**Background**

Home cooks want one pan that browns food on the hob, simmers it under a lid, goes into the oven and then comes to the table. We need a shallow braiser pan with a lid for this, carried with two gloved hands. The maker is a metal cookware shop with a small rubber press. Other materials come in finished. The budget covers tools that open in two halves, without slides, and fitting is done by hand at bench presses.

**Goals**

- Hold at least 2.4 litres to the brim, with a near-flat floor at least 160 mm across.
- Heat on gas, radiant and induction hobs with 180 to 210 mm zones.
- Stand on a flat glass hob without rocking or spinning, cold or hot.
- Let the cook see the food with the lid on.
- Let the steam of a 250 W simmer out without lifting the lid.
- Release fried food easily. The food side must wipe clean, with no pocket that holds water, and be safe for food.

**Constraints**

- Volume: 50,000 a year.
- Factory cost: 25 US dollars at most.
- Size, to suit small ovens and cupboards: 400 mm at most over the grips and 150 mm high when closed.
- Mass with lid: 2.2 kg at most.
- Loads without lasting bend: 100 N upward at each carrying hand, both at once, and 50 N upward where the lid is lifted.
- Finger room: 25 mm over the middle 50 mm of every grip.
- Oven use at 180 °C with the lid on.

**Design reasoning**

**What the pan has to carry**

The bowl I settle on holds 2.73 litres and the pan weighs 1.92 kg, so full of water it weighs 4.65 kg, or 46 N. That is 23 N a handle. The brief's 100 N therefore covers a jolt of more than four times the weight. Heat is the harder load: the base must take induction power, stay flat and hold its parts together through years of heating.

**Choosing the layout**

| Choice | Alternative | Why it loses |
| --- | --- | --- |
| Aluminium bowl, about 0.9 kg | Iron at the same sections | 0.9 × 7.2 / 2.73 = 2.4 kg, over the limit before the lid is added |
| Aluminium bowl with a steel disc | Clad steel and aluminium sheet | Heats well, but the whole bowl is then made of dearer sheet; the cost limit decides |
| Two side loops | One long handle | 269 mm rim + 180 mm handle = 449 mm, against 400 |
| Glass dome in a steel band | Metal lid | Hides the food |
| Bow on two fixings | Knob on one | A single fixing lets the grip turn and work loose |

**A bowl that leaves its die**

The mouth is 260 mm across and the bowl 64 mm high. The floor is 180 mm across before the wall turns up. The wall opens upward all the way, inside and out, so two dies form it without slides. It is about 3.9 mm thick at the handles. A band 6.5 mm high stiffens the rim, which is 4.5 mm wide before its edges are rounded.

The pan stands on a flat ring from 93 to 97 mm radius. Inside the ring the underside is hollow by 0.8 mm at the middle, because a base that bulges downward spins. I estimate that the first heating takes 0.2 mm of this.

**Keeping steel and aluminium together**

Induction needs a magnetic layer. A 430 stainless disc, 184 mm across and 0.5 mm thick, lies flush in the underside. Aluminium grows faster than this steel: 12.5 × 10⁻⁶ × 200 K × 92 mm = 0.23 mm at the disc's edge. A plain disc held only at its edge has nothing to keep its middle against the base.

The disc therefore has 162 holes of 4 mm and a 28 mm bore. Coining sinks every edge by 0.7 mm and spreads aluminium 0.6 mm over it. The aluminium stops 0.15 mm short of the underside. If the steel yields at 310 MPa, its strongest pull is 310 × 0.5 × (1 − 4/12.6) = 106 N per mm of girth. I estimate that this puts about 50 MPa on the aluminium, against some 60 MPa at which it yields hot. That margin is thin and needs a heat-cycle test. If the base bows freely, the disc's off-centre pull gives 106 / 4 + 6 × 106 × 2.25 / 4² = 116 MPa, so the bowing must be worked out first.

**Side loops that cannot turn**

Each handle has two feet that run outward along the wall, riveted 24° either side of its middle. The rivets are 106 mm apart. The strap is a lens, 15 by 5 mm. Its grip leans 45°, so that a broad face rests on the fingers.

- Moment: the load acts 56 mm outside the feet, so each foot takes 100 × 56 / 2 = 2,800 N·mm.
- Foot: taken wholly as twist in its 15 × 3.5 mm section, 2,800 / (0.28 × 15 × 3.5²) = 54 MPa in shear, equal to 94 MPa in tension. Cast 304 yields at about 205 MPa cold and 140 MPa at 200 °C.
- Rivet: the foot's upper edge presses on the wall about 7 mm above the rivet. The pull is 2,800 / 7 = 400 N, or 19 MPa in a 5.2 mm shank.

**A lid that drains and breathes**

The band's skirt enters the mouth by 5.5 mm with 1 mm of play a side, and its flat seat rests on the rim. The skirt ends in a hem rolled shut to 0.1 mm, so most condensate drips back into the pan.

Left open, the room between glass and band would hold about 3 mL of water. A rim seal of food-grade silicone fills it and bonds to both: a section of about 3.4 mm² over a girth of 840 mm is 2.9 mL. It also keeps the glass 0.3 mm off the steel seat. I choose a silicone that cures by heat, because air hardly reaches the outer part of the gap. That costs a curing step.

The vent bore is 5 mm. A 250 W simmer makes 250 / 2,260 = 0.11 g/s of steam, about 0.185 L/s, which passes the bore at 9.4 m/s. With a flow coefficient of 0.6 the pressure is 0.5 × 0.6 × (9.4 / 0.6)² = 74 Pa. Over the mouth this lifts with 3.9 N, against a lid of about 7 N.

**Riveting through glass**

Glass must not take the riveting force. The lid rivet has a 9.6 mm shoulder that stops against the handle's foot. It leaves the silicone above and below the glass squeezed by 20 %. The bow, taken as a simple beam between its rivets, sees 50 × 102 / 4 = 1,275 N·mm, or about 36 MPa.

**Materials and processes at 50,000 a year**

| Piece | Material | Process | What it asks of the shape |
| --- | --- | --- | --- |
| Body | Aluminium 3003-H14 | Cold forged, rim turned, drilled; coated after coining | Draft, upward opening, plain base |
| Induction disc | Stainless 430 | Pierced and blanked flat, formed as it is coined in | Shallow sunk edges, 45° flanks |
| Side and lid handles | Stainless 304, brass-coloured film | Investment cast, drilled, polished, coated | Wax form for a two-part die, flat feet, hollowed to the wall on the side handles |
| Side and lid rivets | Aluminium 5052-H32 | Headed from wire, tails formed at assembly | Small heads, no undercut |
| Rim band | Stainless 304 | Strip rolled, welded, profiled, closed on the glass | One thickness |
| Vent eyelet | Stainless 304 | Extruded, annealed, flared | Thin wall |
| Pads | Silicone | Moulded | Flat parting face |
| Soft washers | Silicone | Cut from sheet | Even thickness |
| Rim seal | Silicone | Laid as paste, cured in the closed band | Inner edge open to the wiping tool |

The tempered dome and the two M6 backing washers are bought, and the seal's silicone comes in as paste. The dome's holes are drilled before tempering. The bowl gets a ceramic non-stick film inside and lacquer outside, and its underside is left bare.

**Putting it together**

1. Coin the disc into the body, coat the pan, then skim its underside.
2. Place the handles, push the rivets through from inside and upset their tails.
3. Lay the seal's silicone in the open band, close the band on the glass, wipe the seal smooth inside and cure it. Then fit and flare the eyelet.
4. Set the pads and bow on the dome. Push each rivet up with its backing and soft washers, and spread its tip.
5. Set the lid on the pan.

**Check against the brief**

| Target | Verdict |
| --- | --- |
| 2.4 L; 160 mm floor | Met: 2.73 L; 180 mm |
| All hobs, 180 to 210 mm zones | Underside 194 mm; induction response to be tested |
| Steady cold and hot | Met cold: a flat ring carries the pan, and the base inside it is hollow by 0.8 mm; hot bowing to be worked out, then tested |
| Food visible | Met: glass dome |
| 250 W of steam | Met by calculation: 3.9 N against 7 N |
| Food release and food safety | Ceramic film and food-grade silicone, but the rivet heads are bare aluminium; to be tested |
| No pocket that holds water | Not met yet: the hem's slit opens upward, up to 0.15 mm is open behind the side rivets' heads, and 0.2 mm round the vent eyelet and inside the backing washers; all must be sealed. The rim seal fills the 3 mL between glass and band; its bond after oven heat and washing to be tested |
| 400 mm wide, 150 mm high | Met: 362 and 131 mm |
| 2.2 kg | Met: 1.92 kg |
| 100 N at each carrying hand, 50 N on the lid | Met by calculation for bow, feet and rivets; not shown for the hot aluminium wall, whose bending at the rivets must be worked out; rivet-hole edges to be tested |
| 25 mm finger room over 50 mm | Met: at least 30 mm at every grip |
| 180 °C with lid | Materials chosen for 200 °C; to be tested |
| 50,000 a year | Processes chosen for it; output to be tested |
| Two-half tools, bench presses | Body and wax dies need no slides; the forces to coin, close and rivet are to be worked out |
| 25 dollars | Not costed; served by the plain aluminium bowl, a disc that needs no lining up, and bought glass. The cast, coated handles and the seal's curing step work against it |

**Trade-offs and open points**

- The aluminium heads in the disc stand in small grooves on the underside, which collect grime.
- The floor is 0.8 mm higher in the middle, so a little oil runs outward.
- If one handle is clamped and the other is loaded, the lever to the clamped feet is 294 mm. By the foot's sum above, they begin to yield at about 40 N (12 N·m) cold. The brief loads both handles at once, so I accept this.
- A lid turned over for storage stands on its bow, 2.6 mm above the rim.
- If all tolerances of a lid fixing fall one way, its silicone leaves the 10 to 25 % squeeze I want. They must be tightened until they add at most 0.25 mm of squeeze or take away 0.5 mm.

design.py (build123d, millimetres) builds the pieces and their assembly, and ends with product, the parts list, where each made piece names the folder of its shop programs. Its other words: bodies: what moves as one, the first standing still; joins: how the copies of a body hold; joints: a tree, each at 0 in the pose drawn; loose: taken away before the rest moves; order: each copy with the way it comes from, and how far; show: about six seconds of the product at work; set: formed after fitting; carries: the load of its use; yearly: how many are made in a year; spec: the ratings, loads, sizes and flows of such a product; turn: leaves its place by turning.

FILE: design.py
"""Braiser pan, 26 cm, with an induction base and a glass lid."""

from functools import cache
from math import asin, degrees, radians, tan

from build123d import *


# Body
mouth_r, pan_h = 130, 64
rim_r, rim_h, rim_step, rim_round = 134.5, 6.5, 1, 1  # the thick band under the rim
rim_draft = 3
mouth_flare = 0.15  # slope of the wall inside the mouth, which the lid's skirt follows
step_r, step_h, step_edge, step_round = 100.5, 2, 0.5, 1  # the low step that the pan stands on
hob_r, base_t = 97, 4.5
ring_r, hollow = 93, 0.8  # the pan stands on the flat ring from ring_r to hob_r; inside it the base is hollow
outer_wall = [(step_r, step_h), (112.5, 10), (122, 22), (129.5, 40), (132.5, pan_h - rim_h - rim_step)]
inner_wall = [(90, base_t), (109, 12), (118.5, 23), (125.5, 40), (mouth_r, pan_h)]

# Induction disc: coined into the base, which sinks every cut edge as a Z and spreads aluminium over it
disc_d, disc_bore, disc_t = 184, 28, 0.5
lock_d, lock_pitch, lock_rings = 4, 12, range(2, 8)  # ring k lies k pitches from the axis and has 6 k holes
edge_sink, edge_w = 0.7, 1.2  # depth and width of a sunk edge
bead_w, bead_sink = 0.6, 0.15  # the aluminium over it, levelled short of the hob face

# The strap of all three handles
strap_w, strap_t, strap_edge_r = 15, 5, 1.3
foot_t, foot_end_r, foot_round = 4, 13, 0.8
foot_root, foot_tip = 6, 7.5  # a foot is flat from foot_root before its rivet to foot_tip past it

# Side handle and its rivets
rivet_angle, rivet_z = 24, 42.5
loop_half, loop_reach, loop_arch, loop_heel, loop_rise = 42, 170, 19, 9, 3.5  # along the strap's upper edge
grip_lean = 45
foot_bed = 0.5  # the foot is hollowed to lie on the wall
side_hole_d, rivet_play = 5.2, 0.2  # a rivet goes in with this play, then swells to fill its hole
head_d, head_h, head_rim = 10, 2.2, 0.6
head_gap = 0.15  # the head bears with its edge on the hollow wall
side_tail_d, side_tail_h, tail_bulge = 8, 3, 0.6

# Glass, rim band and vent
dome_r, dome_z, glass_t = 405, 91.5, 4
band_r, lip_r, band_top_round, band_bend = 136, 132.5, 2.5, 1.5
band_t = 0.5
skirt_r, skirt_h = mouth_r - 1, 5.5
hem_w, hem_gap = 2, 0.1  # the skirt ends in a hem that is rolled shut, so condensate runs off it into the pan
glass_r = 135  # drops into the open band with 0.5 a side; the lip holds it
glass_top_round, glass_foot_round = 1.5, 1
seal_t, seal_r, seal_h = 0.3, 130.5, 3.5  # silicone under the glass's edge; it starts where the seat bends down and fills the band to seal_h
vent_y, vent_flange_d, vent_flange_t, vent_round = 85, 9, 0.8, 0.6
vent_d, vent_bore, vent_hole_d = 6, 5, 6.4
vent_flare_d, vent_flare_t = 8, 0.5  # under the glass

# Lid handle and its fixings
fixing_x = 51
bow_half, bow_top, bow_arch, bow_heel = 37, 128.5, 18, 9
lid_tail_d, lid_tail_h = 7, 2.2
pad_d, pad_t = 13, 2
lid_hole_d, shoulder_d, glass_hole_d, collar_h = 4.2, 6, 8, 3
washer_d, washer_bore, washer_t = 12, 6.4, 1.6  # ISO 7089 M6
soft_t = 3
squeeze = 0.2  # share by which the rivet's shoulder lets pad and soft washer be squeezed; both are drawn free

UP = (Align.CENTER, Align.CENTER, Align.MIN)
DOWN = (Align.CENTER, Align.CENTER, Align.MAX)


def on_dome(r, turn=0, radius=dome_r, top=dome_z):
    """A place on a dome (the glass, unless another is given), r from the axis: z is square to it, x points to the rim."""
    return Rot(Z=turn) * Pos(Z=top - radius) * Rot(Y=degrees(asin(r / radius))) * Pos(Z=radius)


def way(place, sign=1):
    """The direction of a place's z, or against it."""
    return list(place.z_axis.direction * sign)


outside = Spline(*outer_wall)
inside = Spline(*inner_wall, tangents=[(1, 0), (mouth_flare, 1)])
wall_spot = outside.find_intersection_points(Axis((0, rivet_z), (1, 0)))[0]
wall_lean = degrees(asin(outside.tangent_at(wall_spot).X))
wall_t = inside.distance_to(wall_spot)
# A place on the outside of the wall: z points out along the rivet, x along the foot to its tip.
seat = Rot(Z=rivet_angle) * Pos(wall_spot.X, 0, rivet_z) * Rot(Y=90 + wall_lean) * Rot(Z=90)
seats = [Rot(Z=turn) * seat for turn in (0, -2 * rivet_angle, 180, 180 - 2 * rivet_angle)]
side_grip = head_gap + wall_t + foot_t - foot_bed
hollow_r = (ring_r**2 + hollow**2) / (2 * hollow)
locks = [on_dome(k * lock_pitch, 60 * n / k, hollow_r, hollow) for k in lock_rings for n in range(6 * k)]
# The disc's two round edges: radius, height of the hob face there, and the way into the steel.
disc_edges = [(d / 2, on_dome(d / 2, 0, hollow_r, hollow).position.Z, inward) for d, inward in ((disc_bore, 1), (disc_d, -1))]
fixings = [on_dome(fixing_x, turn) for turn in (0, 180)]
vent = on_dome(vent_y, 90)
foot_lift = pad_t * (1 - squeeze)
under_glass = glass_t + soft_t * (1 - squeeze)
band_mid_r = band_r - band_t / 2
lid_shoulder = foot_lift + under_glass + washer_t
bow_upright = Location(Plane((0, 0, dome_z), x_dir=(0, 0, 1), z_dir=(0, 1, 0)))
bow_holes = [bow_upright.inverse() * place * Pos(Z=foot_lift + foot_t / 2) for place in fixings]


@cache
def bowl():
    """The body's form, without its holes, the hollow and the disc's bed."""
    with BuildPart() as form:
        with BuildSketch(Plane.XZ) as profile:
            with BuildLine():
                TangentArc((0, hollow + base_t), inner_wall[0], tangent=(1, 0))
                Polyline((0, hollow + base_t), (0, 0), (hob_r, 0))
                FilletPolyline((hob_r, 0), (step_r - 0.1, step_edge), outer_wall[0], radius=step_round)
                FilletPolyline(outer_wall[-1], (rim_r - rim_h * tan(radians(rim_draft)), pan_h - rim_h), (rim_r, pan_h), radius=rim_round)
                Line((rim_r, pan_h), inner_wall[-1])
                add([outside, inside])
            make_face()
            fillet(profile.vertices().group_by(Axis.Y)[-1], rim_round)
        revolve(axis=Axis.Z)
    return form.part


def hob_ball(lift=0):
    """The ball on which the hollow hob face lies, or a face lift above it."""
    return Pos(Z=hollow - hollow_r) * Rot(Y=90) * Solid.make_sphere(hollow_r + lift)


@cache
def under_disc(lift):
    """All that lies under the induction disc's lower face (lift 0) or its upper face (lift disc_t)."""
    flank = 1.5 * edge_sink  # at 45 degrees, and on into the face
    with BuildPart() as room:
        Cylinder(disc_d / 2, 2 * base_t)
        Hole(disc_bore / 2)
        add(hob_ball(lift), mode=Mode.INTERSECT)
        with BuildSketch(Plane.XZ):
            for r, z, inward in disc_edges:
                with Locations((r, z + lift + edge_sink)):
                    Polygon((0, 0), (inward * edge_w, 0), (inward * (edge_w + flank), -flank), (0, -flank), align=None)
        revolve(axis=Axis.Z)
        with Locations(*[place * Pos(Z=lift + edge_sink) for place in locks]):
            Cone(lock_d / 2 + edge_w + flank, lock_d / 2 + edge_w, flank, align=DOWN)
    return room.part


def make_induction_disc():
    upper, lower = under_disc(disc_t), under_disc(0)
    with BuildPart() as disc:
        add(upper)
        add(lower, mode=Mode.SUBTRACT)
        with Locations(*locks):
            Cylinder(lock_d / 2, 2 * (edge_sink + disc_t), align=UP, mode=Mode.SUBTRACT)
    return disc.part


def disc_bed():
    """The room that disc and coining die take from the base. It leaves a head in each hole and a bead over each round edge."""
    room = under_disc(disc_t)
    with BuildPart() as head:
        Cylinder(lock_d / 2, 2 * disc_t, align=UP)
        Cylinder(lock_d / 2 + bead_w, edge_sink - bead_sink, align=DOWN)
    with BuildPart() as bed:
        add(room)
        with Locations(*[place * Pos(Z=edge_sink) for place in locks]):
            add(head.part, mode=Mode.SUBTRACT)
        with BuildSketch(Plane.XZ):
            with Locations(*[(r, z + bead_sink) for r, z, _ in disc_edges]):
                Rectangle(2 * bead_w, edge_sink - bead_sink, align=(Align.CENTER, Align.MIN))
        revolve(axis=Axis.Z, mode=Mode.SUBTRACT)
    return bed.part


def make_body():
    form, bed = bowl(), disc_bed()
    with BuildPart() as body:
        add(form)
        add(hob_ball(), mode=Mode.SUBTRACT)
        add(bed, mode=Mode.SUBTRACT)
        with Locations(*seats):
            Cylinder(side_hole_d / 2, 3 * wall_t, mode=Mode.SUBTRACT)
    return body.part


def strap_section(crown):
    """The strap's section, x across its width: flat at crown 0, a lens with round edges at crown 1."""
    edge_r = foot_t / 2 + (strap_edge_r - foot_t / 2) * crown
    half_t = (foot_t + (strap_t - foot_t) * crown) / 2
    x = strap_w / 2 - edge_r
    slope = 2 * (half_t - edge_r) / x
    x, y, _ = Vector(x, 0) + Vector(slope, 1).normalized() * edge_r
    with BuildSketch() as section:
        with BuildLine():
            for s in (1, -1):
                Bezier((-s * x, s * y), (0, s * (y + slope * x)), (s * x, s * y))
                ThreePointArc((s * x, s * y), (s * strap_w / 2, 0), (s * x, -s * y))
        make_face()
    return section.face()


def strap(foot, half, reach, arch, heel, rise=0, foot_lean=0, top_lean=0, steps=30):
    """A handle that reaches along x, even about y = 0. foot: the middle of one foot, at its rivet.
    The strap hangs from its upper edge, which climbs by rise; it leans out by foot_lean at the feet and top_lean at the grip."""
    root = (foot * Pos(-foot_root, strap_w / 2)).position
    inward = -foot.x_axis.direction
    with BuildLine() as edge:
        FilletPolyline(root, root + inward * (half - root.Y) / inward.Y, (reach - arch, half, root.Z), radius=heel)
        EllipticalCenterArc((reach - arch, 0, root.Z), arch, half, start_angle=90, arc_size=-90)
    far, near = [], []
    for k in range(steps + 1):
        spot, ahead = edge.wire() @ (k / steps), edge.wire() % (k / steps)
        out = (spot.X - root.X) / (reach - root.X)
        z = root.Z + rise * out**2 * (3 - 2 * out)
        lean = foot_lean * max(1 - 3 * out, 0) ** 2 + top_lean * out**2
        section = Rot(Z=lean) * Pos(strap_w / 2) * strap_section(min(k / 5, 1))
        for side, sections in ((1, far), (-1, near)):
            sections.append(Plane((spot.X, side * spot.Y, z), x_dir=(0, 0, -1), z_dir=(side * ahead.X, ahead.Y, 0)) * section)
    with BuildPart() as end:
        with BuildSketch(Plane.YZ.offset(-foot_root)):
            SlotOverall(strap_w, foot_t)
        extrude(amount=foot_root + foot_tip)
        with Locations((foot_tip - foot_end_r, 0)):
            Cylinder(foot_end_r, 2 * foot_t, mode=Mode.INTERSECT)
        fillet(end.faces().sort_by(Axis.X)[-1].edges(), foot_round)
    with BuildPart() as handle:
        loft(far + near[-2::-1])
        add(foot * end.part)
        mirror(foot * end.part, about=Plane.XZ)
    return handle.part


@cache
def side_casting():
    """The side handle before it is drilled, in the pan's frame."""
    form = strap(seat * Pos(Z=foot_t / 2 - foot_bed), loop_half, loop_reach, loop_arch, loop_heel, loop_rise, -wall_lean, grip_lean)
    pan = bowl()
    with BuildPart() as casting:
        add(form)
        add(pan, mode=Mode.SUBTRACT)  # beds the feet on the wall
    return casting.part


def make_side_handle():
    casting = side_casting()
    with BuildPart() as handle:
        add(casting)
        with Locations(*seats[:2]):
            Cylinder(side_hole_d / 2, 3 * foot_t, mode=Mode.SUBTRACT)
    return handle.part


@cache
def lid_casting():
    """The lid handle before it is drilled, lying on its side."""
    return strap(bow_holes[0], bow_half, bow_top - dome_z, bow_arch, bow_heel)


def make_lid_handle():
    casting = lid_casting()
    with BuildPart() as handle:
        add(casting)
        with Locations(*bow_holes):
            Cylinder(lid_hole_d / 2, 2 * foot_t, mode=Mode.SUBTRACT)
    return handle.part


def rivet(shank, tail_d=0, tail_h=0):
    """A domed head under z = 0, a shank of (diameter, length) steps, and the tail that is upset on it."""
    with BuildPart() as piece:
        with BuildSketch(Plane.XZ):
            with BuildLine():
                Polyline((0, -head_h), (0, 0), (head_d / 2, 0), (head_d / 2, -head_rim))
                TangentArc((0, -head_h), (head_d / 2, -head_rim), tangent=(1, 0))
            make_face()
        revolve(axis=Axis.Z)
        z = 0
        for d, length in shank:
            with Locations((0, 0, z)):
                Cylinder(d / 2, length, align=UP)
            z += length
        if tail_d:
            with BuildSketch(Plane.XZ):
                with BuildLine():
                    barrel = SagittaArc((tail_d / 2 - tail_bulge, z + tail_h), (tail_d / 2 - tail_bulge, z), tail_bulge)
                    Polyline(barrel @ 1, (0, z), (0, z + tail_h), barrel @ 0)
                make_face()
            revolve(axis=Axis.Z)
    return piece.part


def make_side_rivet():
    return rivet([(side_hole_d, side_grip)], side_tail_d, side_tail_h)


def make_lid_rivet():
    return rivet([(shoulder_d, lid_shoulder), (lid_hole_d, foot_t)], lid_tail_d, lid_tail_h)


def make_glass():
    with BuildPart() as glass:
        with BuildSketch(Plane.XZ) as profile:
            with Locations((0, dome_z - dome_r)):
                Circle(dome_r)
                Circle(dome_r - glass_t, mode=Mode.SUBTRACT)
            with Locations((0, pan_h + band_t + seal_t)):
                Rectangle(glass_r, dome_z, align=Align.MIN, mode=Mode.INTERSECT)
            fillet(profile.vertices().group_by(Axis.X)[-1].sort_by(Axis.Y)[-1], glass_top_round)
            fillet(profile.vertices().group_by(Axis.X)[-1].sort_by(Axis.Y)[0], glass_foot_round)
        revolve(axis=Axis.Z)
        with Locations(*fixings):
            Cylinder(glass_hole_d / 2, 3 * glass_t, mode=Mode.SUBTRACT)
        with Locations(vent):
            Cylinder(vent_hole_d / 2, 3 * glass_t, mode=Mode.SUBTRACT)
    return glass.part


def band(top, gap=hem_gap, hem_flare=mouth_flare):
    """The rim band, along the middle of its strip: through hem, skirt, seat and outer wall to the points of top."""
    half = band_t / 2
    foot_z, seat_z = pan_h - skirt_h + half, pan_h + half
    skirt = [(skirt_r - half - mouth_flare * (pan_h - z), z) for z in (foot_z, seat_z)]
    hem = [(skirt[0][0] - band_t - gap + hem_flare * rise, foot_z + rise) for rise in (hem_w - gap, 0)]
    bends = [0.4 * gap, 0.4 * gap, band_bend, band_bend, band_top_round][:len(top) + 3]
    with BuildPart() as ring:
        with BuildSketch(Plane.XZ):
            with BuildLine():
                FilletPolyline(*hem, *skirt, (band_mid_r, seat_z), *top, radius=[r + half for r in bends])
            trace(line_width=band_t)
        revolve(axis=Axis.Z)
    return ring.part


def make_rim_band():
    return band([(r, on_dome(r, 0, dome_r + band_t / 2, dome_z + band_t / 2).position.Z) for r in (band_mid_r, lip_r)])


def make_rim_seal():
    """The silicone that fills the room between glass and rim band, and cures there."""
    glass = make_glass()
    wall_r, seat_z = band_r - band_t, pan_h + band_t
    foot = (seal_r, seat_z)
    wall_top, lip = [(r, on_dome(r).position.Z) for r in (wall_r, lip_r)]
    with BuildPart() as seal:
        with BuildSketch(Plane.XZ):
            with BuildLine():
                FilletPolyline(foot, (wall_r, seat_z), wall_top, lip, radius=[band_bend, band_top_round])
                Line(lip, foot)
            make_face()
            Rectangle(band_r, seat_z + seal_h, align=Align.MIN, mode=Mode.INTERSECT)
        revolve(axis=Axis.Z)
        add(glass, mode=Mode.SUBTRACT)
    return seal.part


def make_vent_eyelet():
    with BuildPart() as eyelet:
        Cylinder(vent_flange_d / 2, vent_flange_t, align=UP)
        fillet(eyelet.edges().sort_by(Axis.Z)[-1], vent_round)
        Cylinder(vent_d / 2, glass_t, align=DOWN)
        with Locations((0, 0, -glass_t)):
            Cylinder(vent_flare_d / 2, vent_flare_t, align=DOWN)
        Hole(vent_bore / 2)
    return eyelet.part


def make_pad():
    with BuildPart() as pad:
        Cylinder(pad_d / 2, pad_t, align=UP)
        Cylinder(glass_hole_d / 2, collar_h, align=DOWN)
        Hole(shoulder_d / 2)
    return pad.part


def washer(bore, thickness):
    with BuildPart() as ring:
        Cylinder(washer_d / 2, thickness, align=UP)
        Hole(bore / 2)
    return ring.part


def make_soft_washer():
    return washer(shoulder_d, soft_t)


def make_backing_washer():
    return washer(washer_bore, washer_t)


if __name__ == "__main__":
    side_handle, side_rivet, lid_rivet = make_side_handle(), make_side_rivet(), make_lid_rivet()
    pad, soft_washer, backing_washer = make_pad(), make_soft_washer(), make_backing_washer()
    assembly = Compound(children=[
        Location() * make_body(),  # Body-1
        Location() * make_induction_disc(),  # Induction disc-1
        *[Rot(Z=turn) * side_handle for turn in (0, 180)],  # Side handle
        *[place * Pos(Z=foot_t - foot_bed - side_grip) * side_rivet for place in seats],  # Side rivet
        Location() * make_glass(),  # Glass-1
        Location() * make_rim_seal(),  # Rim seal-1
        Location() * make_rim_band(),  # Rim band-1
        vent * make_vent_eyelet(),  # Vent eyelet-1
        bow_upright * make_lid_handle(),  # Lid handle-1
        *[place * pad for place in fixings],  # Pad
        *[place * Pos(Z=-under_glass) * soft_washer for place in fixings],  # Soft washer
        *[place * Pos(Z=-under_glass - washer_t) * backing_washer for place in fixings],  # Backing washer
        *[place * Pos(Z=-under_glass - washer_t) * lid_rivet for place in fixings],  # Lid rivet
    ])


product = {
    "name": "Braiser pan with glass lid, 26 cm",
    "yearly": 50000,
    "pieces": {
        # The inside is a ceramic non-stick film and the hob face is bare
        "Body": {"folder": "body", "material": "aluminium 3003-H14", "finish": "#333336 paint", "inside": "#1c2128 paint", "set": True},
        "Induction disc": {"folder": "induction_disc", "material": "stainless steel 430", "finish": "stainless steel", "set": True},
        # All three handles are cast in CF8, and their brass colour is a PVD nitride
        "Side handle": {"folder": "side_handle", "material": "stainless steel 304", "finish": "brass"},
        "Side rivet": {"folder": "side_rivet", "material": "aluminium 5052-H32", "finish": "aluminium", "set": True},
        "Glass": {"bought": "tempered glass dome 270 x 4, drilled", "material": "glass", "finish": "clear", "grams": 586},
        # The rim seal is laid as a food-grade paste that cures by heat and stands 200 °C
        "Rim seal": {"folder": "rim_seal", "material": "silicone", "finish": "black rubber", "set": True},
        "Rim band": {"folder": "rim_band", "material": "stainless steel 304", "finish": "stainless steel", "set": True},
        "Vent eyelet": {"folder": "vent_eyelet", "material": "stainless steel 304", "finish": "stainless steel", "set": True},
        "Lid handle": {"folder": "lid_handle", "material": "stainless steel 304", "finish": "brass"},
        # Pad and soft washer are of a post-cured food grade
        "Pad": {"folder": "pad", "material": "silicone", "finish": "black rubber"},
        "Soft washer": {"folder": "soft_washer", "material": "silicone", "finish": "grey rubber"},
        "Backing washer": {"bought": "washer ISO7089 M6, 12 x 1.6, stainless steel A2", "material": "stainless steel 304", "finish": "stainless steel"},
        "Lid rivet": {"folder": "lid_rivet", "material": "aluminium 5052-H32", "finish": "aluminium", "set": True},
    },
    "bodies": {
        "pan": ["Body-1"],
        "lid": ["Glass-1", "Rim seal-1", "Rim band-1", "Vent eyelet-1", "Lid handle-1",
                *[f"{name}-{n}" for name in ("Pad", "Soft washer", "Backing washer", "Lid rivet") for n in (1, 2)]],
    },
    "joins": [
        ["Body-1", "Induction disc-1", "stake"],
        *[[f"Side rivet-{n}", f"Side handle-{(n + 1) // 2}", "stake"] for n in (1, 2, 3, 4)],
        ["Rim band-1", "Glass-1", "crimp"],
        ["Vent eyelet-1", "Glass-1", "stake"],
        *[[f"Lid rivet-{n}", "Lid handle-1", "stake"] for n in (1, 2)],
    ],
    # The lid lies on the rim by its weight, turns without end and comes right off
    "joints": [{"name": "lift", "type": "turn-slide", "on": "pan", "moves": "lid", "at": [0, 0, pan_h], "axis": [0, 0, 1],
                "range": {"slide": [0, 100], "turn": [-180, 180]}, "loose": True}],
    "order": [
        {"put": ["Body-1"]},
        {"put": ["Induction disc-1"], "from": [0, 0, -1], "travel": 10},  # coined in; the pan is then coated and its hob face skimmed
        {"put": ["Side handle-1"], "from": [1, 0, 0], "travel": 30},
        {"put": ["Side handle-2"], "from": [-1, 0, 0], "travel": 30},
        *[{"put": [f"Side rivet-{n}"], "from": way(place, -1), "travel": 20} for n, place in enumerate(seats, 1)],
        *[{"group": f"fixing {n}", "steps": [
            {"put": [f"Lid rivet-{n}"]},
            *[{"put": [f"{name}-{n}"], "from": way(place), "travel": 25} for name in ("Backing washer", "Soft washer")],
        ]} for n, place in enumerate(fixings, 1)],
        {"group": "lid", "steps": [
            {"put": ["Glass-1"]},
            {"put": ["Rim seal-1"], "from": [0, 0, -1], "travel": 20},  # laid in the open band; cured once the band is closed
            {"put": ["Rim band-1"], "from": [0, 0, -1], "travel": 20},
            {"put": ["Vent eyelet-1"], "from": way(vent), "travel": 15},
            *[{"put": [f"Pad-{n}"], "from": way(place), "travel": 10} for n, place in enumerate(fixings, 1)],
            {"put": ["Lid handle-1"], "from": [0, 0, 1], "travel": 20},
            *[{"put": [f"@fixing {n}"], "from": way(place, -1), "travel": 25} for n, place in enumerate(fixings, 1)],
        ]},
        {"put": ["@lid"], "from": [0, 0, 1], "travel": 40},
    ],
    "show": [{"move": {"lift.slide": 90}, "seconds": 2}, {"move": {"lift.turn": 90}, "seconds": 1},
             {"move": {"lift.turn": 0}, "seconds": 1}, {"move": {"lift.slide": 0}, "seconds": 2}],
    "carries": [{"on": ["Body-1"], "newtons": 30}],
    "spec": {
        "size": [360, 2 * band_r, 131],
        "grams": 1920,
        "loads": [{"on": "Side handle-1", "newtons": 100, "way": [0, 0, 1], "at": [loop_reach + 5, 0, rivet_z + 5]},
                  {"on": "Side handle-2", "newtons": 100, "way": [0, 0, 1], "at": [-loop_reach - 5, 0, rivet_z + 5]},
                  {"on": "Lid handle-1", "newtons": 50, "way": [0, 0, 1], "at": [0, 0, bow_top]}],
        "flows": [{"of": "steam", "bar": 0, "in": list((vent * Pos(Z=-glass_t)).position), "out": list((vent * Pos(Z=0.5)).position), "bore": 3}],
    },
}
